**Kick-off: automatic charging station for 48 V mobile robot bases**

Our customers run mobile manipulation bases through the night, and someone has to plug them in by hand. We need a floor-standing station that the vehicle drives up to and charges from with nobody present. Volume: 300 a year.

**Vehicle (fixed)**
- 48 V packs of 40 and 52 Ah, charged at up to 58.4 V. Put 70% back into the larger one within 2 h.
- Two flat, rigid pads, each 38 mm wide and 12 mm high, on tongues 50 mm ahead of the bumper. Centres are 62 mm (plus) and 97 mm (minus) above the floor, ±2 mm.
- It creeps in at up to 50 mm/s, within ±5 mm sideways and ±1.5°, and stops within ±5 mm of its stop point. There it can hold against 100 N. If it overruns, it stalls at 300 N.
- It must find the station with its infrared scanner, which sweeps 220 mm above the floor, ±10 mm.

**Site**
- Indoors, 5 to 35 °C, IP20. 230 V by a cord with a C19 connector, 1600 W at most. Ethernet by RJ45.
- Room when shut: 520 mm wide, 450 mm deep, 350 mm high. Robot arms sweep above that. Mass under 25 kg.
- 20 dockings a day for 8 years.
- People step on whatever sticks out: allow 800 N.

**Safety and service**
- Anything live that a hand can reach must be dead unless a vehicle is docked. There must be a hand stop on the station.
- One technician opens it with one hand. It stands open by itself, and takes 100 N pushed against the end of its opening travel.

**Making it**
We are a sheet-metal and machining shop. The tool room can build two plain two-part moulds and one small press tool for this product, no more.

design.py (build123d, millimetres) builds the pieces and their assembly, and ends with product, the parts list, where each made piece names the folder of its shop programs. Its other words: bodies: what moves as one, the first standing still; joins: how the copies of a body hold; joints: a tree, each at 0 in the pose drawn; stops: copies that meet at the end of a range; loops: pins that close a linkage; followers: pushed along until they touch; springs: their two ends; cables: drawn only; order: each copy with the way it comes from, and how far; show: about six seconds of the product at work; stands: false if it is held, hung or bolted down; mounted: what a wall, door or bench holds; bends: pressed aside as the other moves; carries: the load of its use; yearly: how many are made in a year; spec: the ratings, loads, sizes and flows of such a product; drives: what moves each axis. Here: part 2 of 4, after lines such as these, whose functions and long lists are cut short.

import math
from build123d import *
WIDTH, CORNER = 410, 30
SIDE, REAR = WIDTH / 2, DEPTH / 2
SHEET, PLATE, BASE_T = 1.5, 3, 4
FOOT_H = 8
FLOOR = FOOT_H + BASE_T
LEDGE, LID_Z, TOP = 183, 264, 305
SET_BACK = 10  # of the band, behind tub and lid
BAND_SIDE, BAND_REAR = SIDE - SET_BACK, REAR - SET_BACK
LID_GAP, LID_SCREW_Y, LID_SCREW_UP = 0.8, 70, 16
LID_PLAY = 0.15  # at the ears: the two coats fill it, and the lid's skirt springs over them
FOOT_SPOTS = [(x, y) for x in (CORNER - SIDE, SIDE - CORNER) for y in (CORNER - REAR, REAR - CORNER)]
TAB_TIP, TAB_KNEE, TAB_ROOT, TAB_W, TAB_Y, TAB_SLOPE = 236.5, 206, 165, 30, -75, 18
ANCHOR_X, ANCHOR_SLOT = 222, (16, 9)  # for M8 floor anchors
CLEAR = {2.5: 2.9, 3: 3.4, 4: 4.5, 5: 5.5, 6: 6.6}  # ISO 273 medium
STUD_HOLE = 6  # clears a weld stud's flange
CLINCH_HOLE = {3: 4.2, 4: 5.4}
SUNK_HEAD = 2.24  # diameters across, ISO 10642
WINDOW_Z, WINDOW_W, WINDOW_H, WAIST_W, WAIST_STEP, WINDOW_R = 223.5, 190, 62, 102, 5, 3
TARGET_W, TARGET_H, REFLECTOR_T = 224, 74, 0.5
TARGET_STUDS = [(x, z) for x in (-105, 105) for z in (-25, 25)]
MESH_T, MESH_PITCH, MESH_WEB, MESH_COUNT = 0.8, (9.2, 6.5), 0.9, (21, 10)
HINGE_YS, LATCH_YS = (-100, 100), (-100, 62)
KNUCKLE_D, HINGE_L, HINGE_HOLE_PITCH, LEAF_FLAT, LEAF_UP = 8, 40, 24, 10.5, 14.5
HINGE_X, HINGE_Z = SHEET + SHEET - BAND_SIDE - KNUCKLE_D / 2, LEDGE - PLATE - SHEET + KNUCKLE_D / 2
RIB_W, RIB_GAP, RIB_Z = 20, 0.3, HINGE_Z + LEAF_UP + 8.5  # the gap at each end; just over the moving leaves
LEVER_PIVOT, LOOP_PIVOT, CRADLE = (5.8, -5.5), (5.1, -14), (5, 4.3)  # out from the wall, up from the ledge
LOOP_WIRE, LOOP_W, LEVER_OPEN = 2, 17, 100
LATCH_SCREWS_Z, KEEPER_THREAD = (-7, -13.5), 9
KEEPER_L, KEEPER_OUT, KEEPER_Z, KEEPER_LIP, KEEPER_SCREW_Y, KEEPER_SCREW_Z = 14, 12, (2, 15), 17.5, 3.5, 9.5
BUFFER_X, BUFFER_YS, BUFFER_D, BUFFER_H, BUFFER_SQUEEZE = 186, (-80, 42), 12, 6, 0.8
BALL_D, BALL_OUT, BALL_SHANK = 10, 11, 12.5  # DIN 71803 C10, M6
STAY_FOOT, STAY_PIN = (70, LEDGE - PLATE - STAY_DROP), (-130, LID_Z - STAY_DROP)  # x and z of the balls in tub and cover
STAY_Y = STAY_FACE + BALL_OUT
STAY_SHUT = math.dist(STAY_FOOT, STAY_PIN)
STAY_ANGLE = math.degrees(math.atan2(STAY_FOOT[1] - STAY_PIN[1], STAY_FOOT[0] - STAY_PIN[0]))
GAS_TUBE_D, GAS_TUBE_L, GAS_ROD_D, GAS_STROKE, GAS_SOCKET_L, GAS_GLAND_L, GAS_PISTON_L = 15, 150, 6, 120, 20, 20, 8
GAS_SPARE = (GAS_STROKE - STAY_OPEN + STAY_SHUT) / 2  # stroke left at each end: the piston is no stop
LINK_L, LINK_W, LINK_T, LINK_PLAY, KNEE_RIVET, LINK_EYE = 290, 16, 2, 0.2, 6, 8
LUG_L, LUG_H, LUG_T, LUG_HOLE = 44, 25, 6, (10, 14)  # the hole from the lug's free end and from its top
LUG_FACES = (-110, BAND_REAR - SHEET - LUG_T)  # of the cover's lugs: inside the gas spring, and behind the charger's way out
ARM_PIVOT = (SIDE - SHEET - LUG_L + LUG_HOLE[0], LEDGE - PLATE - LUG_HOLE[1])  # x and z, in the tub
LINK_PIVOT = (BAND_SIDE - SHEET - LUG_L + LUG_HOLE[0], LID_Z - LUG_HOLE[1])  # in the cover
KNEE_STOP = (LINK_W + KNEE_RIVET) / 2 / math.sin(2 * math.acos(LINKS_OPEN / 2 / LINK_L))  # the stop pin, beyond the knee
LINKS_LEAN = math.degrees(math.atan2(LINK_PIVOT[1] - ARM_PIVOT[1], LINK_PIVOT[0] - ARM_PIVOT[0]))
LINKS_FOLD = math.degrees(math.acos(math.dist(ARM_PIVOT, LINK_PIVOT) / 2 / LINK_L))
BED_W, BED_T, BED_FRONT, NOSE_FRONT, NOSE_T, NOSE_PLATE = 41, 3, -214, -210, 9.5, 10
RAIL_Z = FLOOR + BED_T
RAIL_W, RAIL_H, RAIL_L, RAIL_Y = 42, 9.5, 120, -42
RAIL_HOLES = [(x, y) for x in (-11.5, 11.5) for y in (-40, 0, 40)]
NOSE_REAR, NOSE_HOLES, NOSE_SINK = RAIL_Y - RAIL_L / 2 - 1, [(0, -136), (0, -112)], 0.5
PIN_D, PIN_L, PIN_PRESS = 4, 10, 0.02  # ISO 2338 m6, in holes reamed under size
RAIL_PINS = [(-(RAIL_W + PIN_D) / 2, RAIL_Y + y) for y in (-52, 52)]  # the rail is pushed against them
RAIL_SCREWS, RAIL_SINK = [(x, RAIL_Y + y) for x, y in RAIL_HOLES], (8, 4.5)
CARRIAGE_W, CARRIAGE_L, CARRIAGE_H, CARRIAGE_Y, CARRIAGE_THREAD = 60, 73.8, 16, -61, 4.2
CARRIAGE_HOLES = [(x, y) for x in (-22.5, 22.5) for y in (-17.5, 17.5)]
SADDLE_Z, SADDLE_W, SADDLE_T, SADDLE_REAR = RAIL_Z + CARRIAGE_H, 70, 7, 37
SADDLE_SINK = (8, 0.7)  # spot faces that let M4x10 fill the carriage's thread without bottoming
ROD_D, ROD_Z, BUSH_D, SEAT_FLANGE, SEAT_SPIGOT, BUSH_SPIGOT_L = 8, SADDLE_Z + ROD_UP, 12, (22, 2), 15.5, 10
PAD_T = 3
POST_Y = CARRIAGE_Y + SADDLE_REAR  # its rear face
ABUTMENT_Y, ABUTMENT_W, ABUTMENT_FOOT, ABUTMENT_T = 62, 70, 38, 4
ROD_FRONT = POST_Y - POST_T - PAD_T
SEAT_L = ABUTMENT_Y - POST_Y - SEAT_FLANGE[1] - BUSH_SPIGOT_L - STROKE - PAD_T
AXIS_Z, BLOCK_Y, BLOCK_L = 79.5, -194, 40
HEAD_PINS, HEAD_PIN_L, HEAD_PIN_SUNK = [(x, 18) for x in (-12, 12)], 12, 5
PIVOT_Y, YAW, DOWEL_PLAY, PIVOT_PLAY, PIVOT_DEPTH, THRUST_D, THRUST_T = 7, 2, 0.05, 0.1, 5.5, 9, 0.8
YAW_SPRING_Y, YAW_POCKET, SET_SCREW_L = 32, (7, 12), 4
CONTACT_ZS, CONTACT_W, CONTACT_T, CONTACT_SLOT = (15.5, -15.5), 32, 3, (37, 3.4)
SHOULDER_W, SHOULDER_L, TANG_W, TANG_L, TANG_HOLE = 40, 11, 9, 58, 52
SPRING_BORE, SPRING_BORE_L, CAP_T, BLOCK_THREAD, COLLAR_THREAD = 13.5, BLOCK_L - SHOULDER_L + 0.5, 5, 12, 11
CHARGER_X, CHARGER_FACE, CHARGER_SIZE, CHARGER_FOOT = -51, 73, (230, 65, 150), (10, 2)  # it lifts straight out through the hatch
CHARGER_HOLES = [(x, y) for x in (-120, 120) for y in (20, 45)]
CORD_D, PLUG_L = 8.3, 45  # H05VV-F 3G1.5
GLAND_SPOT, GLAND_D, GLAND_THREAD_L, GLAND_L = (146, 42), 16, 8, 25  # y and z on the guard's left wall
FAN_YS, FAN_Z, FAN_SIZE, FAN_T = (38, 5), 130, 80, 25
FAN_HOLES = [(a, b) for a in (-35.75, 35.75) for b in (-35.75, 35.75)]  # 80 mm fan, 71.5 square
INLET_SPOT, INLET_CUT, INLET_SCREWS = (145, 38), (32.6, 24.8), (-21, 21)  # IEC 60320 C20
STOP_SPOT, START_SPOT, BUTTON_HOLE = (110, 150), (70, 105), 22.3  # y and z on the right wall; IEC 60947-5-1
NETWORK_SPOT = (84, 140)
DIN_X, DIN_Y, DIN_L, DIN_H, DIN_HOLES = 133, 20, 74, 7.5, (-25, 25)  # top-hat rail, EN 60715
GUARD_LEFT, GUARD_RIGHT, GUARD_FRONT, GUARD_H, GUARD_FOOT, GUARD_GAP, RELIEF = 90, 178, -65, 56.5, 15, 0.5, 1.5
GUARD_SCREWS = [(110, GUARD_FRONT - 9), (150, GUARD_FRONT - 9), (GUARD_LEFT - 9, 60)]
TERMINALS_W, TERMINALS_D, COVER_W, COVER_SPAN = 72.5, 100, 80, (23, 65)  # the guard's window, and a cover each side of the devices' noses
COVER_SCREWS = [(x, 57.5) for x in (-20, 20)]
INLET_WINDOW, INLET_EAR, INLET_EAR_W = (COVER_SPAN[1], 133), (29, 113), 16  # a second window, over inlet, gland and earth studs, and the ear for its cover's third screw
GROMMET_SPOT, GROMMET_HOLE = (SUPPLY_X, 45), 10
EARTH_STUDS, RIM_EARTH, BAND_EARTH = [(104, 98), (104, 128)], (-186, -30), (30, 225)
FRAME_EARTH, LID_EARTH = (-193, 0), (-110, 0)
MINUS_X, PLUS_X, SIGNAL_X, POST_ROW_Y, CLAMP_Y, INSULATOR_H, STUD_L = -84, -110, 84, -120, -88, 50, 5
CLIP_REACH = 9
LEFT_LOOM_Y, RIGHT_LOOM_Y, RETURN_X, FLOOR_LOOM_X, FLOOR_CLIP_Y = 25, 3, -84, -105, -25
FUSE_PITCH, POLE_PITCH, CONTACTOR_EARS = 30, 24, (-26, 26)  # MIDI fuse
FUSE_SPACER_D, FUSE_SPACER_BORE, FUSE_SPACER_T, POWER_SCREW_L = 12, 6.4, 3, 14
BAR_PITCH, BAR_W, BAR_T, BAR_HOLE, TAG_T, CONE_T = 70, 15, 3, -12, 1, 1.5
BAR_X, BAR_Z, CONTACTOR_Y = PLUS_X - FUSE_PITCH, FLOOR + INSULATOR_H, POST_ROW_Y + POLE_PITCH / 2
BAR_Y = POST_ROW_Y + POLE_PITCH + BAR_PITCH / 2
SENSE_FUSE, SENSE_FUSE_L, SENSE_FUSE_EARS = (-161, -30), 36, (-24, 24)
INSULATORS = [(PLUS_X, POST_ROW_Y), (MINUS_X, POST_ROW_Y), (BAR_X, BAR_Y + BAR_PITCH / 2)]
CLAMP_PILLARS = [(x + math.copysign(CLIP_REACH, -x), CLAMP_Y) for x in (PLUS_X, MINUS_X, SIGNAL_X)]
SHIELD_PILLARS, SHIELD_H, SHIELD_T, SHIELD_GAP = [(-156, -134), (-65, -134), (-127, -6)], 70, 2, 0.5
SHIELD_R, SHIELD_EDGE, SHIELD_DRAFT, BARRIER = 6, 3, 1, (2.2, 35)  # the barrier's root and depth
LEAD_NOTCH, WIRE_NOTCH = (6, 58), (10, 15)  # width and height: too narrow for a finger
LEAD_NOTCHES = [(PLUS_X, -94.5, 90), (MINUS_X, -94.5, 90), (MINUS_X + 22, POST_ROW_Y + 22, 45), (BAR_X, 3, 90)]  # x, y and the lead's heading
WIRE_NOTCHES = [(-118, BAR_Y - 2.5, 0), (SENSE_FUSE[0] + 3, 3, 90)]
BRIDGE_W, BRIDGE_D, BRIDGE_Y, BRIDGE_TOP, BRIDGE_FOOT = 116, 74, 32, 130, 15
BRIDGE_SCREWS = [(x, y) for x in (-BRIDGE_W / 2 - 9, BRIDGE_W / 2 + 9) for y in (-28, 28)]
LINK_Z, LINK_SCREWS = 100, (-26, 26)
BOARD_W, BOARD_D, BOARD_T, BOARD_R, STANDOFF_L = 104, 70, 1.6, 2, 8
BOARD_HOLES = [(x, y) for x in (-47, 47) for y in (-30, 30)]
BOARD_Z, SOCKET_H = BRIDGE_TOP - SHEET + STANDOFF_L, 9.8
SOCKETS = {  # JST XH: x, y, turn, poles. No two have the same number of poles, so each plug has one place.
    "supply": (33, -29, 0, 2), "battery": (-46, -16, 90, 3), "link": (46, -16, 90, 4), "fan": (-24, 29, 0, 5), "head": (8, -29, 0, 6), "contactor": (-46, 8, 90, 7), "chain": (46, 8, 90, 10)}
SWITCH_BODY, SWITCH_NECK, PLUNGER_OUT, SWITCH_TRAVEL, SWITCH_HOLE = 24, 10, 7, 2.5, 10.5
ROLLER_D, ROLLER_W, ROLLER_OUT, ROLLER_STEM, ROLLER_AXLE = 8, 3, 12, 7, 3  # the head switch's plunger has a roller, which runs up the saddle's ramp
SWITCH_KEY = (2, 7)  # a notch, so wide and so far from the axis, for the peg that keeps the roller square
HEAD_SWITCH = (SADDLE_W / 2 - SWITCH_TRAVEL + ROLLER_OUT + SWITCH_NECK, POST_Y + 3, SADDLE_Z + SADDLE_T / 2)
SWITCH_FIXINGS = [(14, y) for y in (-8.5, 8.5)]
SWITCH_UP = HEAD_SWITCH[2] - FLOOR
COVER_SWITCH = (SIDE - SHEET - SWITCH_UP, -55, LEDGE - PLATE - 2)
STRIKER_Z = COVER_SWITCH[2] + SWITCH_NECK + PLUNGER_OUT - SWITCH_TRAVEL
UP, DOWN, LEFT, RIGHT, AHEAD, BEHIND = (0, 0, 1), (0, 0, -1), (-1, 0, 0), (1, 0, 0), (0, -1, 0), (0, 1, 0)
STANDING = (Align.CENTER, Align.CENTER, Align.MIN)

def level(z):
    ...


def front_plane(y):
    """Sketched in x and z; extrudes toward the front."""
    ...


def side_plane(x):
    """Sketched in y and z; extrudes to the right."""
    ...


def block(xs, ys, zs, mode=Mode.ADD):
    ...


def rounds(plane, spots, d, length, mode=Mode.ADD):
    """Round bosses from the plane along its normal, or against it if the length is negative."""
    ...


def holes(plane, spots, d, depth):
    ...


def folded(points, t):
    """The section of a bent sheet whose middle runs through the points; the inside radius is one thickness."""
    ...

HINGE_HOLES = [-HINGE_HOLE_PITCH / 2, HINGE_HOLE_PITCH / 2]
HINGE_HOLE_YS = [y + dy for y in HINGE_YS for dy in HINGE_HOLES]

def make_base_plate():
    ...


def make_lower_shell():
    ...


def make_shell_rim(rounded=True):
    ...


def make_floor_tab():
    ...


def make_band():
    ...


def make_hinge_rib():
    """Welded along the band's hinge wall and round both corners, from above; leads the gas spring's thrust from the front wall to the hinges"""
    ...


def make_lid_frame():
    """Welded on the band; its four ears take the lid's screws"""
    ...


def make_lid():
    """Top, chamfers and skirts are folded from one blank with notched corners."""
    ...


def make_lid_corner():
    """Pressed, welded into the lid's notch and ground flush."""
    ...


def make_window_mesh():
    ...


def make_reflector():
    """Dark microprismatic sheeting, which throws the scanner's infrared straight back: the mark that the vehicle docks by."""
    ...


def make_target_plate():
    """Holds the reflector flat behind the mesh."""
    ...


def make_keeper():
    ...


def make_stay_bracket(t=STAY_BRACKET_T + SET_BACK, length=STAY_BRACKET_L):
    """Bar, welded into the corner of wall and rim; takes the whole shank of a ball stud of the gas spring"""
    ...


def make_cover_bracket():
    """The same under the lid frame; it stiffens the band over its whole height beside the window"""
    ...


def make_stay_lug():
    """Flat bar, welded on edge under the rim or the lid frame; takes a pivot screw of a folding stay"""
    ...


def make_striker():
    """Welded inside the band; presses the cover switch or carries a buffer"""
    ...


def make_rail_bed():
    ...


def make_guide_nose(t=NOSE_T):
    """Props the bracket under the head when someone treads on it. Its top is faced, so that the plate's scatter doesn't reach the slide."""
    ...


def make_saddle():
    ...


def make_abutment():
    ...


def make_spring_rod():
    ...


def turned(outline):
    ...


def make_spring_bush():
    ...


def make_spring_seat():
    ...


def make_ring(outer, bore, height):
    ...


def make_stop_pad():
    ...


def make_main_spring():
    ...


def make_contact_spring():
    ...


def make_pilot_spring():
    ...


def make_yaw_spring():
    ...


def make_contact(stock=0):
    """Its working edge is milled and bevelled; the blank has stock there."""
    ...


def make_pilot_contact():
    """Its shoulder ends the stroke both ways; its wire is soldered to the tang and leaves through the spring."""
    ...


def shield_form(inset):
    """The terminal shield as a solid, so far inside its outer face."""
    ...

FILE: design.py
def make_terminal_shield():
    """A clear hood that shuts in posts, fuse, contactor and bar down to the floor; a barrier parts plus from minus. Only a tool takes it off."""
    root, depth = BARRIER
    with BuildPart() as part:
        with BuildSketch(level(SHIELD_H)), Locations(((PLUS_X + MINUS_X) / 2, POST_ROW_Y)):
            Rectangle(root, 3 * FUSE_PITCH)
        extrude(amount=-depth, taper=SHIELD_DRAFT)
        add(shield_form(SHIELD_T / 2), mode=Mode.INTERSECT)
        add(shield_form(0) - shield_form(SHIELD_T))
        for notches, (width, height) in ((LEAD_NOTCHES, LEAD_NOTCH), (WIRE_NOTCHES, WIRE_NOTCH)):
            flare = height * math.tan(math.radians(SHIELD_DRAFT))
            for x, y, heading in notches:
                with BuildSketch(Pos(x, y) * Rot(0, 0, heading) * Plane.YZ.location) as notch:
                    Trapezoid(width + 2 * flare, height, 90 - SHIELD_DRAFT, align=(Align.CENTER, Align.MIN))
                    fillet(notch.vertices().group_by(Axis.Y)[-1], 2)
                extrude(amount=2 * SHIELD_T, both=True, mode=Mode.SUBTRACT)
        holes(level(SHIELD_H), SHIELD_PILLARS, CLEAR[4], SHIELD_T)
    return part.part


def make_shelf():
    leg, low, high = (BRIDGE_W - SHEET) / 2, SHEET / 2, BRIDGE_TOP - FLOOR - SHEET / 2
    toe = BRIDGE_W / 2 + BRIDGE_FOOT
    with BuildPart() as part:
        extrude(Plane.XZ * folded([(-toe, low), (-leg, low), (-leg, high), (leg, high), (leg, low), (toe, low)], SHEET), BRIDGE_D / 2, both=True)
        holes(Plane.XY, BRIDGE_SCREWS, CLEAR[4], SHEET)
        holes(level(BRIDGE_TOP - FLOOR), BOARD_HOLES, CLINCH_HOLE[3], -SHEET)
        holes(side_plane(BRIDGE_W / 2), [(y, LINK_Z - FLOOR) for y in LINK_SCREWS], CLINCH_HOLE[3], -SHEET)
    return part.part


def make_mains_guard():
    """Built from its front left corner. It closes on floor and rear wall, and its own corners, within half a millimetre.
    It stays in for good: every terminal and earth stud is wired and serviced through its two windows."""
    width, rear, foot_end = GUARD_RIGHT - GUARD_LEFT, REAR - SHEET - GUARD_GAP - GUARD_FRONT, CHARGER_FACE - 5 - GUARD_FRONT
    half, top, bend = SHEET / 2, GUARD_H - SHEET / 2, 2 * SHEET + GUARD_GAP
    with BuildPart() as part:
        block((bend, width - bend), (bend, rear), (GUARD_H - SHEET, GUARD_H))
        extrude(front_plane(bend) * folded([(-GUARD_FOOT, half), (half, half), (half, top), (bend, top)], SHEET), foot_end - bend, dir=BEHIND)
        extrude(front_plane(foot_end) * folded([(half, bend), (half, top), (bend, top)], SHEET), rear - foot_end, dir=BEHIND)
        block((0, SHEET), (foot_end + RELIEF, rear), (GUARD_GAP, bend))
        extrude(front_plane(bend) * folded([(width - half, GUARD_GAP), (width - half, top), (width - bend, top)], SHEET), rear - bend, dir=BEHIND)
        extrude(side_plane(bend) * folded([(-GUARD_FOOT, half), (half, half), (half, top), (bend, top)], SHEET), width - 2 * bend, dir=RIGHT)
        for x in (0, width - SHEET):
            block((x, x + SHEET), (0, bend), (bend, GUARD_H - bend))
        for x in (SHEET + GUARD_GAP, width - bend):
            block((x, x + SHEET), (0, SHEET), (bend, GUARD_H - bend))
        holes(Plane.YZ, [(GLAND_SPOT[0] - GUARD_FRONT, GLAND_SPOT[1] - FLOOR)], GLAND_D + 0.2, SHEET)
        with BuildSketch(level(GUARD_H)), Locations((DIN_X - GUARD_LEFT, DIN_Y - GUARD_FRONT)):
            RectangleRounded(TERMINALS_W, TERMINALS_D, 1)
            with Locations((0, sum(INLET_WINDOW) / 2)):
                RectangleRounded(TERMINALS_W, INLET_WINDOW[1] - INLET_WINDOW[0], 1)
            with Locations((INLET_EAR[0] + INLET_EAR_W / 2, INLET_EAR[1])):
                SlotCenterToCenter(INLET_EAR_W, INLET_EAR_W, mode=Mode.SUBTRACT)
            with Locations(*[(x, s * y) for x, y in COVER_SCREWS for s in (1, -1)], INLET_EAR):
                Circle(CLINCH_HOLE[4] / 2)
        extrude(amount=-SHEET, mode=Mode.SUBTRACT)
        holes(Plane.XY, [(x - GUARD_LEFT, y - GUARD_FRONT) for x, y in GUARD_SCREWS], CLEAR[4], SHEET)
        holes(Plane.XZ, [(GROMMET_SPOT[0] - GUARD_LEFT, GROMMET_SPOT[1] - FLOOR)], GROMMET_HOLE, -SHEET)
    return part.part


def make_terminal_cover(far=COVER_SPAN[1], screws=COVER_SCREWS):
    near = COVER_SPAN[0]
    with BuildPart() as part:
        with BuildSketch(), Locations((0, (near + far) / 2)):
            RectangleRounded(COVER_W, far - near, 3)
        extrude(amount=SHEET)
        holes(Plane.XY, screws, CLEAR[4], SHEET)
    return part.part


def make_inlet_cover():
    """Shuts the guard from the devices' noses to the rear wall."""
    return make_terminal_cover(REAR - SHEET - GUARD_GAP - DIN_Y, [*COVER_SCREWS, INLET_EAR])


def make_switch_bracket():
    with BuildPart() as part:
        extrude(Plane.XZ * folded([(23, SHEET / 2), (-SHEET / 2, SHEET / 2), (-SHEET / 2, SWITCH_UP + 11)], SHEET), 15, both=True)
        fillet(part.edges().filter_by(Axis.X).group_by(Axis.Z)[-1], 4)
        holes(Plane.YZ, [(0, SWITCH_UP)], SWITCH_HOLE, -SHEET)
        block((-SHEET, 0), (-SWITCH_KEY[0] / 2, SWITCH_KEY[0] / 2), (SWITCH_UP, SWITCH_UP + SWITCH_KEY[1]), Mode.SUBTRACT)
        with BuildSketch(), Locations(*SWITCH_FIXINGS):
            SlotOverall(CLEAR[4] + 2, CLEAR[4])
        extrude(amount=SHEET, mode=Mode.SUBTRACT)
    return part.part


def make_controller_board():
    with BuildPart() as part:
        with BuildSketch():
            RectangleRounded(BOARD_W, BOARD_D, BOARD_R)
        extrude(amount=BOARD_T)
        holes(Plane.XY, BOARD_HOLES, 3.2, BOARD_T)
    return part.part


# ======== Bought parts

def make_screw(d, length, head, socket):
    """A socket screw; head is its outline from the bearing face up."""
    tip, high = 0.12 * d, head[-1][1]
    with BuildPart() as part:
        add(turned([(0, -length), (d / 2 - tip, -length), (d / 2, tip - length), (d / 2, 0), *head, (0, high)]))
        with BuildSketch(level(high)):
            RegularPolygon(socket / 2, 6, major_radius=False)
        extrude(amount=-0.55 * high, mode=Mode.SUBTRACT)
    return part.part


def make_cap_screw(d, length):
    head, socket = {2.5: (4.5, 2), 3: (5.5, 2.5), 4: (7, 3), 5: (8.5, 4), 6: (10, 5)}[d]
    return make_screw(d, length, [(head / 2, 0), (head / 2, 0.9 * d), (0.45 * head, d)], socket)


def make_power_screw():
    """M6 with a captive conical washer, on whose underside the origin lies."""
    with BuildPart() as part:
        add(Pos(0, 0, CONE_T) * make_cap_screw(6, POWER_SCREW_L))
        rounds(Plane.XY, [(0, 0)], 14, CONE_T)
    return part.part


def make_button_screw(d, length):
    r, high = {3: 5.7, 4: 7.6, 5: 9.5, 6: 10.5}[d] / 2, 0.55 * d
    return make_screw(d, length, [(r, 0), (r, 0.15 * high), (0.9 * r, 0.4 * high), (0.7 * r, 0.75 * high), (0.42 * r, high)], {3: 2, 4: 2.5, 5: 3, 6: 4}[d])


def make_set_screw():
    with BuildPart() as part:
        rounds(Plane.XY, [(0, 0)], 6, -SET_SCREW_L)
        chamfer(part.edges().group_by(Axis.Z)[0].filter_by(GeomType.CIRCLE), 0.6)
        with BuildSketch():
            RegularPolygon(1.5, 6, major_radius=False)
        extrude(amount=-1.5, mode=Mode.SUBTRACT)
    return part.part


def make_sunk_screw(d, length):
    """ISO 10642; the origin lies on the head's top."""
    r, tip = SUNK_HEAD * d / 2, 0.1 * d
    with BuildPart() as part:
        add(turned([(0, -length), (d / 2 - tip, -length), (d / 2, tip - length), (d / 2, d / 2 - r), (r, 0), (0, 0)]))
        with BuildSketch():
            RegularPolygon({3: 2, 4: 2.5}[d] / 2, 6, major_radius=False)
        extrude(amount=-0.4 * d, mode=Mode.SUBTRACT)
    return part.part


def make_pin(length=PIN_L):
    r, tip = PIN_D / 2, 0.4
    return turned([(0, 0), (r - tip, 0), (r, tip), (r, length - tip), (r - tip, length), (0, length)])


PULL_THREAD = (2.5, 5)


def make_pull_pin():
    """DIN 7979 D: a screw in its outer end draws it out again."""
    with BuildPart() as part:
        add(make_pin())
        holes(Plane.XY, [(0, 0)], *PULL_THREAD)
    return part.part


def make_spacer(flats, height, d, deep):
    """A hexagon pillar with a stud below and a tapped hole above."""
    with BuildPart() as part:
        with BuildSketch():
            RegularPolygon(flats / 2, 6, major_radius=False)
        extrude(amount=height)
        rounds(Plane.XY, [(0, 0)], d, -STUD_L)
        holes(level(height), [(0, 0)], d, -deep)
    return part.part


def make_nut(d, flats, height):
    with BuildPart() as part:
        with BuildSketch():
            RegularPolygon(flats / 2, 6, major_radius=False)
            Circle(d / 2, mode=Mode.SUBTRACT)
        extrude(amount=height)
    return part.part


def make_lock_nut():
    with BuildPart() as part:
        add(make_nut(3, 5.5, 2.4))
        add(turned([(1.5, 2.4), (2.6, 2.4), (2.2, 4), (1.5, 4)]))
    return part.part


def make_flange_nut():
    with BuildPart() as part:
        add(make_nut(4, 7, 4.5))
        add(turned([(2, 0), (4.75, 0), (4.75, 0.7), (3.4, 1.3), (2, 1.3)]))
    return part.part


def make_clinch_nut(d):
    outer, height = {3: (6.3, 1.5), 4: (7.9, 2)}[d]
    return turned([(d / 2, -0.9), (CLINCH_HOLE[d] / 2, -0.9), (CLINCH_HOLE[d] / 2, 0), (outer / 2, 0), (outer / 2, height), (d / 2, height)])


def make_weld_stud():
    return turned([(0, 0), (2.75, 0), (2.75, 0.7), (2, 0.7), (2, 7.5), (1.5, 8), (0, 8)])


STUD_FLANGE, LOCK_T = 1, 0.8


def make_earth_stud():
    return turned([(0, 0), (4.5, 0), (4.5, STUD_FLANGE), (2, STUD_FLANGE), (2, 7.5), (1.5, 8), (0, 8)])


def make_foot():
    return turned([(0, 0), (9.5, 0), (10.7, 1.2), (12, FOOT_H), (2, FOOT_H), (2, FLOOR), (0, FLOOR)])


def make_buffer():
    return turned([(0, 0), (0, -BUFFER_H), (BUFFER_D / 2 - 1, -BUFFER_H), (BUFFER_D / 2, 0)])


def make_ball_stud():
    """DIN 71803; the origin lies in the ball, and the thread points down."""
    with BuildPart() as part:
        Sphere(BALL_D / 2)
        rounds(Plane.XY, [(0, 0)], 6, -BALL_OUT - BALL_SHANK)
        with BuildSketch(level(-BALL_OUT)):
            RegularPolygon(5, 6, major_radius=False)
        extrude(amount=3.5)
    return part.part


def ball_socket(x, way):
    """An end fitting round the ball at x, whose neck runs that way along the spring."""
    with Locations((x, 0, 0)):
        Cylinder(GAS_TUBE_D / 2, BALL_D + 3)
    rounds(side_plane(x), [(0, 0)], BALL_D, way * GAS_SOCKET_L)
    with Locations((x, 0, 0)):
        Sphere(BALL_D / 2 + 0.05, mode=Mode.SUBTRACT)
    holes(Plane.XY, [(x, 0)], 8, -BALL_D)


GAS_MOUTH = GAS_SOCKET_L + GAS_TUBE_L
GAS_PISTON = GAS_MOUTH - GAS_GLAND_L - GAS_STROKE + GAS_SPARE  # its face on the rod's side, with the cover shut


def make_gas_spring_tube():
    with BuildPart() as part:
        ball_socket(0, 1)
        rounds(side_plane(GAS_SOCKET_L), [(0, 0)], GAS_TUBE_D, GAS_TUBE_L)
        holes(side_plane(GAS_MOUTH), [(0, 0)], GAS_ROD_D + 0.1, -GAS_GLAND_L)
        holes(side_plane(GAS_MOUTH - GAS_GLAND_L), [(0, 0)], GAS_TUBE_D - 2, -GAS_STROKE - GAS_PISTON_L)
    return part.part


def make_gas_spring_rod():
    with BuildPart() as part:
        ball_socket(STAY_SHUT, -1)
        rounds(side_plane(GAS_PISTON), [(0, 0)], GAS_ROD_D, STAY_SHUT - GAS_SOCKET_L - GAS_PISTON)
        rounds(side_plane(GAS_PISTON), [(0, 0)], GAS_TUBE_D - 2.1, -GAS_PISTON_L)
    return part.part


LINK_SHOULDER, LINK_THREAD = LINK_T + 2 * LINK_PLAY, LUG_T - 0.5


def stay_strip(length):
    """A link of a folding stay, with the eye for its pivot screw at the origin."""
    with BuildSketch() as strip:
        SlotCenterPoint((length / 2, 0), (0, 0), LINK_W)
        Circle(LINK_EYE / 2 + 0.05, mode=Mode.SUBTRACT)
    return strip.sketch


def make_stay_arm():
    """The lower link, with the knee's rivet and the pin that the upper link stops on."""
    with BuildPart() as part:
        extrude(stay_strip(LINK_L + KNEE_STOP), LINK_T)
        rounds(level(LINK_T), [(LINK_L, 0), (LINK_L + KNEE_STOP, 0)], KNEE_RIVET, LINK_T + 1.5 * LINK_PLAY)
        rounds(level(2 * LINK_T + 1.5 * LINK_PLAY), [(LINK_L, 0)], 2 * KNEE_RIVET, 1)
    return part.part


def make_stay_link():
    with BuildPart() as part:
        extrude(stay_strip(LINK_L), LINK_T)
        holes(Plane.XY, [(LINK_L, 0)], KNEE_RIVET + 0.1, LINK_T)
    return part.part


def make_stay_screw():
    """A flat-headed shoulder screw; the origin lies on the shoulder's seat."""
    with BuildPart() as part:
        rounds(Plane.XY, [(0, 0)], 6, -LINK_THREAD)
        rounds(Plane.XY, [(0, 0)], LINK_EYE, LINK_SHOULDER)
        rounds(level(LINK_SHOULDER), [(0, 0)], 13, 2)
        with BuildSketch(level(LINK_SHOULDER + 2)):
            RegularPolygon(2, 6, major_radius=False)
        extrude(amount=-2.5, mode=Mode.SUBTRACT)
    return part.part


def make_rail():
    with BuildPart() as part:
        Box(RAIL_W, RAIL_L, RAIL_H, align=STANDING)
        holes(front_plane(RAIL_L / 2), [(s * RAIL_W / 2, 6.5) for s in (1, -1)], 2.4, RAIL_L)
        with Locations(level(RAIL_H)), Locations(*RAIL_HOLES):
            CounterBoreHole(CLEAR[4] / 2, RAIL_SINK[0] / 2, RAIL_SINK[1])
    return part.part


def make_carriage():
    with BuildPart() as part:
        block((-CARRIAGE_W / 2, CARRIAGE_W / 2), (-28.5, 28.5), (3.4, CARRIAGE_H))
        block((0.5 - CARRIAGE_W / 2, CARRIAGE_W / 2 - 0.5), (-CARRIAGE_L / 2, CARRIAGE_L / 2), (3.4, CARRIAGE_H - 0.5))
        block((-RAIL_W / 2 - 0.05, RAIL_W / 2 + 0.05), (-CARRIAGE_L, CARRIAGE_L), (0, RAIL_H + 0.05), Mode.SUBTRACT)
        rounds(front_plane(CARRIAGE_L / 2), [(s * RAIL_W / 2, 6.5) for s in (1, -1)], 2.3, CARRIAGE_L)
        holes(level(CARRIAGE_H), CARRIAGE_HOLES, 4, -CARRIAGE_THREAD)
    return part.part


LEAF_NUT_H = 3


def make_fixed_leaf():
    r = KNUCKLE_D / 2
    with BuildPart() as part:
        rounds(front_plane(HINGE_L / 2), [(0, 0)], KNUCKLE_D, HINGE_L)
        block((0, LEAF_FLAT + 5.5), (-HINGE_L / 2, HINGE_L / 2), (-r, SHEET - r))
        block((-r, r + 0.5), (-HINGE_L / 4, HINGE_L / 4), (-r, r), Mode.SUBTRACT)
        rounds(front_plane(HINGE_L / 2), [(0, 0)], KNUCKLE_D - 2 * SHEET, HINGE_L)
        rounds(level(-r), [(LEAF_FLAT, y) for y in HINGE_HOLES], 8, -LEAF_NUT_H)
        holes(level(SHEET - r), [(LEAF_FLAT, y) for y in HINGE_HOLES], 4, -SHEET - LEAF_NUT_H)
    return part.part


def make_moving_leaf():
    r, knuckle = KNUCKLE_D / 2, HINGE_L / 4 - 0.1
    with BuildPart() as part:
        rounds(front_plane(knuckle), [(0, 0)], KNUCKLE_D, 2 * knuckle)
        block((r - SHEET, r), (-knuckle, knuckle), (0, r + 0.5))
        block((r - SHEET, r), (-HINGE_L / 2, HINGE_L / 2), (r + 0.5, LEAF_UP + 7))
        holes(front_plane(knuckle), [(0, 0)], KNUCKLE_D - 2 * SHEET + 0.1, 2 * knuckle)
        holes(side_plane(r), [(y, LEAF_UP) for y in HINGE_HOLES], STUD_HOLE, -SHEET)
    return part.part


def make_latch_base():
    x, z = LEVER_PIVOT
    with BuildPart() as part:
        block((0, 2.5), (-5, 5), (-17, -3.5))
        for y in (-4, 5):
            with BuildSketch(front_plane(y)):
                SlotCenterPoint(((x + 2) / 2, z), (x, z), 4)
            extrude(amount=1)
        rounds(front_plane(6.2), [LEVER_PIVOT], 2, 12.4)
        holes(Plane.YZ, [(0, z) for z in LATCH_SCREWS_Z], 3, 2.5)
    return part.part


def make_latch_lever():
    crown, knee, tip = (10.6, -3), (4.3, -25), (10.6, -31)
    with BuildPart() as part:
        with BuildSketch(Plane.XZ):
            Polygon(crown, (crown[0] - 1, crown[1]), (knee[0] - 1.1, knee[1] - 0.3), (tip[0] - 0.7, tip[1] - 0.7), tip, knee, align=None)
        extrude(amount=6.2, both=True)
        for y in (-5.2, 6.2):
            with BuildSketch(front_plane(y)):
                Polygon(crown, (3.6, -3), (3, -9), (0, -12), (0, -15), (3.2, -17), (3.2, knee[1]), knee, align=None)
                with Locations(LEVER_PIVOT, LOOP_PIVOT):
                    Circle(LOOP_WIRE / 2 + 0.05, mode=Mode.SUBTRACT)
            extrude(amount=1)
    return part.part


def make_latch_loop():
    (x0, z0), (x1, z1), w = LOOP_PIVOT, CRADLE, LOOP_W / 2 + 0.6
    with BuildPart() as part:
        with BuildLine() as path:
            FilletPolyline((x0, 0, z0), (x0, w, z0), (x1, w, z1), (x1, -w, z1), (x0, -w, z0), (x0, -0.1, z0), radius=1.6)
        with BuildSketch(Plane.XZ), Locations(LOOP_PIVOT):
            Circle(LOOP_WIRE / 2)
        sweep(path=path.line)
    return part.part


def make_switch_body(stem=5):
    with BuildPart() as part:
        block((-8, 8), (-8, 8), (-SWITCH_BODY, 0))
        fillet(part.edges().filter_by(Axis.Z), 2)
        rounds(Plane.XY, [(0, 0)], 10, SWITCH_NECK)
        holes(level(SWITCH_NECK), [(0, 0)], stem + 0.1, -SWITCH_NECK - 2)
    return part.part


def make_switch_plunger():
    with BuildPart() as part:
        rounds(level(2), [(0, 0)], 5, SWITCH_NECK + PLUNGER_OUT - 2)
        fillet(part.edges().group_by(Axis.Z)[-1].filter_by(GeomType.CIRCLE), 2.2)
    return part.part


ROLLER_Z = SWITCH_NECK + ROLLER_OUT - ROLLER_D / 2


def make_roller_switch():
    width, reach = SWITCH_KEY
    with BuildPart() as part:
        add(make_switch_body(ROLLER_STEM))
        block((0.1 - width / 2, width / 2 - 0.1), (0.2 - reach, -5.4), (0, SHEET - 0.2))
    return part.part


def make_roller_plunger():
    """Its fork carries the roller's axle."""
    with BuildPart() as part:
        rounds(level(2), [(0, 0)], ROLLER_STEM, ROLLER_Z)
        chamfer(part.edges().group_by(Axis.Z)[-1], 1)
        block((-ROLLER_D, ROLLER_D), (-ROLLER_W / 2 - 0.1, ROLLER_W / 2 + 0.1), (ROLLER_Z - ROLLER_D / 2 - 0.3, ROLLER_Z + ROLLER_D), Mode.SUBTRACT)
        rounds(front_plane(ROLLER_W / 2 + 0.5), [(0, ROLLER_Z)], ROLLER_AXLE, ROLLER_W + 1)
    return part.part


def make_fan_frame():
    with BuildPart() as part:
        with BuildSketch():
            RectangleRounded(FAN_SIZE, FAN_SIZE, 4)
            Circle(38, mode=Mode.SUBTRACT)
        extrude(amount=FAN_T)
        with BuildSketch():
            Circle(16)
            for angle in (45, 135):
                Rectangle(78, 3, rotation=angle)
        extrude(amount=3)
        rounds(Plane.XY, [(0, 0)], 8, 18)
        holes(Plane.XY, FAN_HOLES, CLEAR[4], FAN_T)
    return part.part


def make_fan_impeller():
    with BuildPart() as part:
        rounds(level(4), [(0, 0)], 32, 19)
        holes(level(4), [(0, 0)], 8.1, 14.05)
        with Locations(level(13.5)), PolarLocations(25, 7):
            Box(22, 19, 1.2, rotation=(50, 0, 0))
    return part.part


CHARGER_DC = [(x - CHARGER_X, -8.5, 101) for x in (BAR_X, PLUS_X)]  # plus, minus
CHARGER_INLET, PLUG_NOSE = (21, 83), (17, 23, 15.5)  # IEC 60320 C14 and C13
CHARGER_REMOTE = (100, -6, 135)


def make_charger():
    length, depth, height = CHARGER_SIZE
    left, right, (foot, foot_t) = -length / 2, length / 2, CHARGER_FOOT
    with BuildPart() as part:
        block((left, right), (0, depth), (0, height))
        fillet(part.edges().filter_by(Axis.X), 4)
        block((left - foot, right + foot), (14, depth - 14), (0, foot_t))
        fans = [(depth / 2, height / 2 + z) for z in (-46, 0, 46)]
        holes(side_plane(left), fans, 40, 12)
        rounds(side_plane(left + 2), fans, 18, 10)
        for z in (*range(16, 60, 10), *range(106, 140, 10)):
            block((right - 6, right), (12, depth - 12), (z, z + 5), Mode.SUBTRACT)
        for z in range(14, 90, 10):
            block((left + 8, right - 8), (0, 3), (z, z + 5), Mode.SUBTRACT)
        block((CHARGER_DC[0][0] - 10, CHARGER_DC[1][0] + 10), (-18, 0), (CHARGER_DC[0][2], 124))
        with BuildSketch(side_plane(right)), Locations(CHARGER_INLET):
            RectangleRounded(*PLUG_NOSE[1:], 3)
        extrude(amount=-PLUG_NOSE[0], mode=Mode.SUBTRACT)
        block((CHARGER_REMOTE[0] - 6, CHARGER_REMOTE[0] + 6), (CHARGER_REMOTE[1], 0), (CHARGER_REMOTE[2] - 4, CHARGER_REMOTE[2] + 4))
        holes(Plane.XY, CHARGER_HOLES, CLEAR[4], foot_t)
    return part.part


def make_charger_plug():
    with BuildPart() as part:
        with BuildSketch(Plane.YZ):
            RectangleRounded(*PLUG_NOSE[1:], 3)
        extrude(amount=-PLUG_NOSE[0])
        with BuildSketch(Plane.YZ):
            RectangleRounded(PLUG_NOSE[1] + 4, PLUG_NOSE[2] + 4, 4)
        extrude(amount=PLUG_L - 15)
        rounds(Plane.YZ, [(0, 0)], CORD_D + 4, PLUG_L)
    return part.part

def make_din_rail():
    with BuildPart() as part:
        with BuildSketch(Plane.YZ):
            half = [(13.5, 0), (13.5, DIN_H - 1), (17.5, DIN_H - 1), (17.5, DIN_H), (12.5, DIN_H), (12.5, 1)]
            Polygon(*half, *[(-y, z) for y, z in reversed(half)], align=None)
        extrude(amount=DIN_L / 2, both=True)
        holes(Plane.XY, [(x, 0) for x in DIN_HOLES], 5.2, 1)
    return part.part


MODULE_HALF, TERMINAL_X = 45, 9


def din_module(width, nose):
    """A modular case to DIN 43880, with the hooks that snap on the rail."""
    half = [(17.6, 0), (17.6, -1.1), (17, -1.1), (17, -1.6), (18.5, -5), (MODULE_HALF, -5), (MODULE_HALF, 44), (22.5, 44), (22.5, nose)]
    with BuildPart() as case:
        with BuildSketch(Plane.YZ):
            Polygon(*half, *[(-y, z) for y, z in reversed(half)], align=None)
        extrude(amount=width / 2, both=True)
        holes(level(44), [(x, y) for x in (-TERMINAL_X, TERMINAL_X) for y in (-35, 35)], 6.5, -5)
    return case.part


def make_breaker():
    with BuildPart() as part:
        add(din_module(36, 58))
        block((-16, 16), (2, 9), (58, 65))
    return part.part


def make_auxiliary_supply():
    return din_module(35, 54.5)


INLET_TABS = [(8, 4), (-8, 4), (0, -7)]  # live, neutral, earth
INLET_L = 48


def make_inlet():
    with BuildPart() as part:
        with BuildSketch(Plane.XZ):
            RectangleRounded(53, 30, 4)
        extrude(amount=-3)
        block((-16, 16), (8 - INLET_L, 0), (-12, 12))
        block((-14.5, 14.5), (-18, 3), (-10.5, 10.5), Mode.SUBTRACT)
        for x, z in INLET_TABS:
            block((x - 2.5, x + 2.5), (-18, -3), (z - 1, z + 1))
            block((x - 3.5, x + 3.5), (-INLET_L, 8 - INLET_L), (z - 1.5, z + 1.5))
        holes(Plane.XZ, [(x, 0) for x in INLET_SCREWS], CLEAR[3], -3)
    return part.part


BUTTON_L = 40


def make_button_body():
    return turned([(0, -BUTTON_L), (9.5, -BUTTON_L), (9.5, -14), (11, -14), (11, 0), (14, 0), (14, 3), (12.5, 5), (8.05, 5), (8.05, -8), (0, -8)])


def make_stop_mushroom():
    return turned([(0, -3), (8, -3), (8, 11), (19, 11), (20, 13), (20, 17), (16, 20.5), (8, 22), (0, 22.5)])


def make_start_cap():
    return turned([(0, -3), (8, -3), (8, 8), (7, 9), (0, 9)])


def make_network_socket():
    with BuildPart() as part:
        add(turned([(0, -30), (10.5, -30), (10.5, -14), (11, -14), (11, 0), (14, 0), (14, 3), (0, 3)]))
        block((-6, 6), (-4, 4), (-10, 3), Mode.SUBTRACT)
        block((-3, 3), (4, 7), (-10, 3), Mode.SUBTRACT)
    return part.part


def make_fuse():
    with BuildPart() as part:
        with BuildSketch():
            RectangleRounded(12, FUSE_PITCH + 11.6, 2)
        extrude(amount=TAG_T)
        block((-6, 6), (-5, 5), (-3, 0))
        block((-6, 6), (-7.5, 7.5), (0, 5))
        holes(Plane.XY, [(0, -FUSE_PITCH / 2), (0, FUSE_PITCH / 2)], CLEAR[6], TAG_T)
    return part.part


def make_sense_fuse():
    with BuildPart() as part:
        with BuildSketch():
            SlotCenterToCenter(2 * SENSE_FUSE_EARS[1], 12)
        extrude(amount=2)
        Box(SENSE_FUSE_L, 12, 16, align=STANDING)
        holes(Plane.XY, [(x, 0) for x in SENSE_FUSE_EARS], CLEAR[4], 2)
    return part.part


CONTACTOR_H, CONTACTOR_POLES = INSULATOR_H + TAG_T, [(0, -POLE_PITCH / 2), (0, POLE_PITCH / 2)]


def make_contactor():
    with BuildPart() as part:
        with BuildSketch():
            SlotCenterToCenter(2 * CONTACTOR_EARS[1], 12, rotation=90)
        extrude(amount=4)
        rounds(Plane.XY, [(0, 0)], 40, CONTACTOR_H - 3)
        rounds(level(CONTACTOR_H), CONTACTOR_POLES, 12, -3)
        block((-14, 14), (-1, 1), (0, CONTACTOR_H + 8))
        holes(level(CONTACTOR_H), CONTACTOR_POLES, 6, -12)
        holes(Plane.XY, [(0, y) for y in CONTACTOR_EARS], CLEAR[4], 4)
    return part.part


def make_current_sensor():
    with BuildPart() as part:
        block((-17, 17), (-6, 8), (-10, 18))
        fillet(part.edges().filter_by(Axis.Y), 3)
        block((-BAR_W / 2 - 0.3, BAR_W / 2 + 0.3), (-6, 8), (-0.5, BAR_T), Mode.SUBTRACT)
        block((-5, 5), (BAR_HOLE - 5, -6), (BAR_T, BAR_T + 2))
        holes(level(BAR_T), [(0, BAR_HOLE)], CLEAR[4], 2)
    return part.part


LUGS = {  # DIN 46237: screw, reach, barrel and bore, each for its own wire
    "contact": (4, 18, 7, 5.2), "power": (6, 22, 7, 5.2), "earth": (4, 18, 4.8, 3.2), "sense": (6, 20, 4, 2.2)}


def lug_height(kind):
    return LUGS[kind][2] / 2 + 0.1


def make_ring_lug(kind):
    d, reach, barrel, bore = LUGS[kind]
    with BuildPart() as part:
        rounds(Plane.XY, [(0, 0)], 2 * d + 0.5, TAG_T)
        block((0, reach - 9), (-0.35 * barrel, 0.35 * barrel), (0, TAG_T))
        rounds(side_plane(reach), [(0, lug_height(kind))], barrel, -10)
        holes(side_plane(reach), [(0, lug_height(kind))], bore, -2)
        holes(Plane.XY, [(0, 0)], d + 0.3, TAG_T)
    return part.part


CLIP_D, CLIP_T, CLIP_BORE = 7.4, 1.6, 5
LOOM_BORE, LOOM_UP = 11, 7.5


def make_cable_clip():
    with BuildPart() as part:
        block((-4, 4), (-4, CLIP_REACH), (0, CLIP_T))
        rounds(side_plane(-4), [(CLIP_REACH, CLIP_D / 2 + 0.1)], CLIP_D, 8)
        holes(side_plane(-4), [(CLIP_REACH, CLIP_D / 2 + 0.1)], CLIP_BORE, 8)
        holes(Plane.XY, [(0, 0)], 4.3, CLIP_T)
    return part.part


def make_loom_clip():
    with BuildPart() as part:
        Box(16, 16, 1.5, align=STANDING)
        rounds(side_plane(-3), [(0, LOOM_UP)], LOOM_BORE + 2.4, 6)
        holes(side_plane(-3), [(0, LOOM_UP)], LOOM_BORE, 6)
    return part.part


def make_grommet(hole, bore):
    r = hole / 2
    return turned([(bore / 2, -2), (r + 1.5, -2), (r + 1.5, 0), (r, 0), (r, SHEET), (r + 1.5, SHEET), (r + 1.5, SHEET + 2), (bore / 2, SHEET + 2)])


def make_gland():
    """Its thread points down."""
    bore = CORD_D / 2
    with BuildPart() as part:
        add(turned([(bore, -GLAND_THREAD_L), (GLAND_D / 2, -GLAND_THREAD_L), (GLAND_D / 2, 0), (7.6, 0), (7.6, 5.5), (10.6, 5.5), (10.6, 19), (7.6, GLAND_L), (bore, GLAND_L)]))
        add(make_nut(CORD_D, 19, 3.5))
    return part.part


def make_link_module():
    with BuildPart() as part:
        block((0, 20), (-20, 20), (-25, 20))
        fillet(part.edges().filter_by(Axis.X), 2)
        block((0, 2), (LINK_SCREWS[0] - 5, LINK_SCREWS[1] + 5), (-7, 7))
        holes(Plane.YZ, [(y, 0) for y in LINK_SCREWS], CLEAR[3], 2)
    return part.part


def make_socket(poles):
    with BuildPart() as part:
        Box(2.5 * poles + 2.4, 5.7, SOCKET_H, align=STANDING)
        block((-1, 1), (-2.85, -2.1), (3, SOCKET_H), Mode.SUBTRACT)
    return part.part


PROBE_T, PROBE_L, PROBE_D, PROBE_UP = 0.7, 17, 3.6, 1.9


def make_probe():
    """An insulated thermistor in the barrel of a ring tag."""
    with BuildPart() as part:
        rounds(Plane.XY, [(0, 0)], 8, PROBE_T)
        block((0, PROBE_L - 8), (-1.2, 1.2), (0, PROBE_T))
        rounds(side_plane(PROBE_L), [(0, PROBE_UP)], PROBE_D, -9)
        holes(Plane.XY, [(0, 0)], 4.3, PROBE_T)
    return part.part


# ======== Places

def aim(point, way):
    """A round part at the point, its z along the way."""
    return Location(Plane(point, z_dir=way))


def lug_end(place, kind, beyond=0):
    """Where the lead enters a ring lug, or a point so far beyond."""
    return tuple((place * Pos(LUGS[kind][1] - 2 + beyond, 0, lug_height(kind))).position)


def facing(point, x_dir, z_dir):
    return Location(Plane(point, x_dir=x_dir, z_dir=z_dir))


HEAD, SADDLE, CHARGER = Pos(0, BLOCK_Y, AXIS_Z), Pos(0, CARRIAGE_Y, SADDLE_Z), Pos(CHARGER_X, CHARGER_FACE, FLOOR)
HOOD = HEAD * Pos(0, BLOCK_L + CAP_T, 0)
BAND_IN, WALL_IN, TARGET_Y, EAR_X = BAND_SIDE - SHEET, SIDE - SHEET, SHEET - BAND_REAR, SIDE - SHEET - LID_PLAY - PLATE
HINGES = [Pos(HINGE_X, y, HINGE_Z) for y in HINGE_YS]
LATCHES = [Pos(SIDE, y, LEDGE) for y in LATCH_YS]
LID_CORNERS = [Pos(x * (SIDE - CORNER), y * (REAR - CORNER), LID_Z) * Rot(0, 0, 90 * n) for n, (x, y) in enumerate(((1, 1), (-1, 1), (-1, -1), (1, -1)))]
GAS_SPRING = Pos(STAY_PIN[0], STAY_Y, STAY_PIN[1]) * Rot(-90, 0, -STAY_ANGLE)
STAY_SIDES, LINK_PITCH = list(zip((-1, 1), LUG_FACES)), LINK_T + LINK_PLAY
STAY_SEATS = [(s, (x, face + s * out, z)) for (x, z), out in ((ARM_PIVOT, LINK_PITCH), (LINK_PIVOT, 0)) for s, face in STAY_SIDES]  # front and rear, in the tub and then in the cover
STAY_LUGS = [Pos(*seat) * Pos(0, s * LUG_T / 2, 0) * Rot(0, 0, 90 + 90 * s) for s, seat in STAY_SEATS]
STAY_HALVES = [facing(seat, (math.cos(math.radians(angle)), 0, math.sin(math.radians(angle))), (0, -s, 0)) * Pos(0, 0, LINK_PLAY)
               for (s, seat), angle in zip(STAY_SEATS, [LINKS_LEAN + LINKS_FOLD] * 2 + [LINKS_LEAN + 180 - LINKS_FOLD] * 2)]
BUFFER_Z = LEDGE + BUFFER_H - BUFFER_SQUEEZE
FANS = [facing((s * WALL_IN, y, FAN_Z), BEHIND, (-s, 0, 0)) for s, y in zip((-1, 1), FAN_YS)]
FAN_SEATS = [FANS[0] * Pos(0, 0, FAN_T) * Rot(180, 0, 0), FANS[1]]  # in at the left, through the charger, out at the right
SWITCHES = [facing(HEAD_SWITCH, BEHIND, LEFT), Pos(*COVER_SWITCH)]
SWITCH_BRACKETS = [facing((HEAD_SWITCH[0] - SHEET, HEAD_SWITCH[1], FLOOR), LEFT, UP), facing((WALL_IN, *COVER_SWITCH[1:]), DOWN, LEFT)]
TERMINAL_COVERS = [Pos(DIN_X, DIN_Y, FLOOR + GUARD_H) * Rot(0, 0, turn) for turn in (180, 0)]
COVER_FIXINGS = [*[place * Pos(x, y) for place in TERMINAL_COVERS for x, y in COVER_SCREWS], TERMINAL_COVERS[1] * Pos(*INLET_EAR)]
GLAND = facing((GUARD_LEFT, *GLAND_SPOT), UP, LEFT)
PANEL = [*[facing((SIDE, *spot), BEHIND, RIGHT) for spot in (STOP_SPOT, START_SPOT)], facing((NETWORK_SPOT[0], REAR, NETWORK_SPOT[1]), RIGHT, BEHIND)]
CHARGER_PLUG = CHARGER * Pos(CHARGER_SIZE[0] / 2, *CHARGER_INLET)
TANG_LUGS = [HEAD * Pos(0, TANG_HOLE, z + math.copysign(CONTACT_T / 2, z)) * Rot(0, 90 - math.copysign(90, z), 0) * Rot(0, 0, 90) for z in CONTACT_ZS]
PROBES = [place * Pos(0, 0, -CONTACT_T) * Rot(180, 0, 0) for place in TANG_LUGS]
BAND_STUDS = [aim((-BAND_IN, y, HINGE_Z + LEAF_UP), RIGHT) for y in HINGE_HOLE_YS]
WINDOW_STUDS = [aim((x, TARGET_Y, WINDOW_Z + z), BEHIND) for x, z in TARGET_STUDS]
EARTH_POINTS = [Pos(*EARTH_STUDS[0], FLOOR), Pos(*EARTH_STUDS[1], FLOOR) * Rot(0, 0, -45), Pos(*RIM_EARTH, LEDGE) * Rot(0, 0, 30),
                facing((-BAND_IN, *BAND_EARTH), AHEAD, RIGHT), Pos(*FRAME_EARTH, LID_Z + PLATE), Pos(*LID_EARTH, TOP - SHEET) * Rot(0, 180, 0)]
EARTH_LUGS = [place * Pos(0, 0, STUD_FLANGE) for place in EARTH_POINTS]
PLUS_POST, MINUS_POST, BAR_POST = [Pos(*spot, BAR_Z) for spot in INSULATORS]
OUT_POLE, IN_POLE = [Pos(BAR_X, CONTACTOR_Y + y, BAR_Z + TAG_T) for _, y in CONTACTOR_POLES]
BAR = Pos(BAR_X, BAR_Y, BAR_Z + TAG_T)
POWER_LUGS = [BAR_POST * Rot(0, 0, 90), MINUS_POST * Pos(0, 0, TAG_T) * Rot(0, 0, 45), PLUS_POST * Rot(0, 0, 90), MINUS_POST * Rot(0, 0, 90)]  # two from the charger, two to the head
FUSE_SPACERS, FUSE_STACK = [PLUS_POST * Pos(0, 0, TAG_T), OUT_POLE], FUSE_SPACER_T + 2 * TAG_T
SENSE_LUG = OUT_POLE * Pos(0, 0, FUSE_SPACER_T + TAG_T) * Rot(0, 0, 180)
POWER_STACKS = [place * Pos(0, 0, stack) for place, stack in ((PLUS_POST, FUSE_STACK), (MINUS_POST, 2 * TAG_T), (BAR_POST, TAG_T + BAR_T), (OUT_POLE, FUSE_STACK), (IN_POLE, BAR_T))]
CLAMPS = [Pos(x, y, BAR_Z) * Rot(0, 0, math.copysign(90, -x)) for x, y in CLAMP_PILLARS]
LOOM_CLIPS = [*[facing((s * BRIDGE_W / 2, y, z), UP, (s, 0, 0)) for s, y in ((-1, LEFT_LOOM_Y), (1, RIGHT_LOOM_Y)) for z in (60, 118)],
              *[facing((x, FLOOR_CLIP_Y, FLOOR), BEHIND, UP) for x in (FLOOR_LOOM_X, RETURN_X)], facing((GUARD_LEFT, -45, GROMMET_SPOT[1]), BEHIND, LEFT)]
SOCKET_PLACES = {name: Pos(x, BRIDGE_Y + y, BOARD_Z + BOARD_T) * Rot(0, 0, turn) for name, (x, y, turn, _) in SOCKETS.items()}

if __name__ == "__main__":
    tab, foot, stud, keeper, pad, contact, pilot = make_floor_tab(), make_foot(), make_weld_stud(), make_keeper(), make_stop_pad(), make_contact(), make_pilot_contact()
    fixed_leaf, moving_leaf, latch_base, lever, loop = make_fixed_leaf(), make_moving_leaf(), make_latch_base(), make_latch_lever(), make_latch_loop()
    fan, impeller, button, pull_pin, head_pin = make_fan_frame(), make_fan_impeller(), make_button_body(), make_pull_pin(), make_pin(HEAD_PIN_L)
    stay_lug, stay_arm, stay_link, stay_screw = make_stay_lug(), make_stay_arm(), make_stay_link(), make_stay_screw()
    contact_spring, pilot_spring, yaw_spring, set_screw, pin, probe = make_contact_spring(), make_pilot_spring(), make_yaw_spring(), make_set_screw(), make_pin(), make_probe()
    lid_corner, ball_stud, striker, buffer = make_lid_corner(), make_ball_stud(), make_striker(), make_buffer()
    insulator, clamp_pillar, shield_pillar = make_spacer(19, INSULATOR_H, 6, 14), make_spacer(7, INSULATOR_H, 4, 10), make_spacer(7, SHIELD_H, 4, 10)
    standoff, switch_bracket, earth_stud = make_ring(CLINCH_HOLE[3], 3, STANDOFF_L), make_switch_bracket(), make_earth_stud()
    clip, loom_clip, fuse_spacer = make_cable_clip(), make_loom_clip(), make_ring(FUSE_SPACER_D, FUSE_SPACER_BORE, FUSE_SPACER_T)
    nut, switch_nut, panel_nut, flange_nut, lock_nut = make_nut(4, 7, 3.2), make_nut(10, 16, 5), make_nut(22, 26, 5), make_flange_nut(), make_lock_nut()
    lock_washer, thrust_washer, power_screw = make_ring(8, 4.3, LOCK_T), make_ring(THRUST_D, 4.3, THRUST_T), make_power_screw()
    lug, clinch, sunk = {kind: make_ring_lug(kind) for kind in LUGS}, {d: make_clinch_nut(d) for d in (3, 4)}, {size: make_sunk_screw(*size) for size in [(3, 10), (4, 16)]}
    socket = {name: SOCKET_PLACES[name] * make_socket(poles) for name, (*_, poles) in SOCKETS.items()}
    cap = {size: make_cap_screw(*size) for size in [(2.5, 12), (3, 14), (4, 8), (4, 10), (4, 12)]}
    dome = {size: make_button_screw(*size) for size in [(3, 4), (3, 6), (3, 8), (3, 12), (4, 6), (4, 8), (4, 10), (4, 14), (4, 16), (4, 35), (5, 10)]}
    assembly = Compound(children=[
        Pos(0, 0, FOOT_H) * make_base_plate(),  # Base plate-1
        Pos(0, 0, FOOT_H) * make_lower_shell(),  # Lower shell-1
        Pos(0, 0, LEDGE - PLATE) * make_shell_rim(),  # Shell rim-1
        *[Pos(s * ANCHOR_X, TAB_Y) * Rot(0, 0, 90 - 90 * s) * tab for s in (-1, 1)],  # Floor tab
        *[Pos(*spot) * foot for spot in FOOT_SPOTS],  # Foot
        Pos(0, 0, LEDGE) * make_band(),  # Band-1
        Pos(-BAND_IN, 0, RIB_Z) * make_hinge_rib(),  # Hinge rib-1
        Pos(0, 0, LID_Z) * make_lid_frame(),  # Lid frame-1
        Pos(0, 0, LID_Z) * make_lid(),  # Lid-1
        *[place * lid_corner for place in LID_CORNERS],  # Lid corner
        *[aim((s * EAR_X, y, LID_Z + LID_SCREW_UP), (-s, 0, 0)) * clinch[4] for s in (-1, 1) for y in (-LID_SCREW_Y, LID_SCREW_Y)],  # Lid nut
        *[aim((s * SIDE, y, LID_Z + LID_SCREW_UP), (s, 0, 0)) * dome[4, 8] for s in (-1, 1) for y in (-LID_SCREW_Y, LID_SCREW_Y)],  # Lid screw
        Pos(0, TARGET_Y, WINDOW_Z) * Rot(-90, 0, 0) * make_window_mesh(),  # Window mesh-1
        Pos(0, TARGET_Y + MESH_T, WINDOW_Z) * Rot(-90, 0, 0) * make_reflector(),  # Reflector-1
        Pos(0, TARGET_Y + MESH_T + REFLECTOR_T, WINDOW_Z) * Rot(-90, 0, 0) * make_target_plate(),  # Target plate-1
        *[place * stud for place in WINDOW_STUDS],  # Window stud
        *[place * Pos(0, 0, MESH_T + REFLECTOR_T + SHEET) * flange_nut for place in WINDOW_STUDS],  # Window nut
        *[place * fixed_leaf for place in HINGES],  # Fixed leaf
        *[place * moving_leaf for place in HINGES],  # Moving leaf
        *[Pos(HINGE_X + LEAF_FLAT, y, LEDGE) * dome[4, 8] for y in HINGE_HOLE_YS],  # Hinge screw
        *[place * stud for place in BAND_STUDS],  # Hinge stud
        *[place * Pos(0, 0, SHEET) * flange_nut for place in BAND_STUDS],  # Hinge nut
        *[place * latch_base for place in LATCHES],  # Latch base
        *[place * lever for place in LATCHES],  # Latch lever
        *[place * loop for place in LATCHES],  # Latch loop
        *[place * aim((-SHEET, 0, z), LEFT) * dome[3, 4] for place in LATCHES for z in LATCH_SCREWS_Z],  # Latch screw
        *[place * Pos(-SET_BACK, 0, 0) * keeper for place in LATCHES],  # Keeper
        *[place * aim((-SET_BACK - SHEET, y, KEEPER_SCREW_Z), LEFT) * dome[3, 8] for place in LATCHES for y in (-KEEPER_SCREW_Y, KEEPER_SCREW_Y)],  # Keeper screw
        facing((STAY_FOOT[0], SHEET - REAR, LEDGE - PLATE), RIGHT, BEHIND) * make_stay_bracket(),  # Stay bracket-1
        facing((STAY_PIN[0], SHEET - BAND_REAR, LID_Z), RIGHT, BEHIND) * make_cover_bracket(),  # Cover bracket-1
        GAS_SPRING * make_gas_spring_tube(),  # Gas spring tube-1
        GAS_SPRING * make_gas_spring_rod(),  # Gas spring rod-1
        *[GAS_SPRING * Pos(x, 0, 0) * ball_stud for x in (0, STAY_SHUT)],  # Ball stud
        *[place * stay_lug for place in STAY_LUGS],  # Stay lug
        *[place * stay_arm for place in STAY_HALVES[:2]],  # Stay arm
        *[place * stay_link for place in STAY_HALVES[2:]],  # Stay link
        *[aim(seat, (0, -s, 0)) * stay_screw for s, seat in STAY_SEATS],  # Stay screw
        *[Pos(BAND_IN, y, z) * striker for y, z in ((COVER_SWITCH[1], STRIKER_Z), *[(y, BUFFER_Z) for y in BUFFER_YS])],  # Striker
        *[aim((BUFFER_X, y, LEDGE), DOWN) * buffer for y in BUFFER_YS],  # Buffer
        *[Pos(x, y, FOOT_H) * pin for x, y in RAIL_PINS],  # Rail pin
        Pos(0, RAIL_Y, FLOOR) * make_rail_bed(),  # Rail bed-1
        Pos(0, NOSE_REAR, RAIL_Z) * make_guide_nose(),  # Guide nose-1
        Pos(0, RAIL_Y, RAIL_Z) * make_rail(),  # Rail-1
        Pos(0, CARRIAGE_Y, RAIL_Z) * make_carriage(),  # Carriage-1
        *[Pos(x, y, RAIL_Z + RAIL_H - RAIL_SINK[1]) * cap[4, 12] for x, y in RAIL_SCREWS],  # Rail screw
        *[Pos(x, y, RAIL_Z + NOSE_T - NOSE_SINK) * sunk[4, 16] for x, y in NOSE_HOLES],  # Guide screw
        SADDLE * make_saddle(),  # Saddle-1
        *[SADDLE * Pos(x, y, SADDLE_T - SADDLE_SINK[1]) * cap[4, 10] for x, y in CARRIAGE_HOLES],  # Saddle screw
        aim((0, POST_Y, ROD_Z), BEHIND) * make_spring_bush(),  # Spring bush-1
        aim((0, ROD_FRONT, ROD_Z), BEHIND) * make_spring_rod(),  # Spring rod-1
        aim((0, ROD_FRONT, ROD_Z), AHEAD) * make_ring(15, 5.3, 1.2),  # Stop washer-1
        *[aim((0, y, ROD_Z), BEHIND) * pad for y in (ROD_FRONT, ABUTMENT_Y - SEAT_L - PAD_T)],  # Stop pad
        aim((0, POST_Y + SEAT_FLANGE[1], ROD_Z), BEHIND) * make_main_spring(),  # Main spring-1
        aim((0, ABUTMENT_Y, ROD_Z), AHEAD) * make_spring_seat(),  # Spring seat-1
        Pos(0, ABUTMENT_Y, FLOOR) * make_abutment(),  # Abutment-1
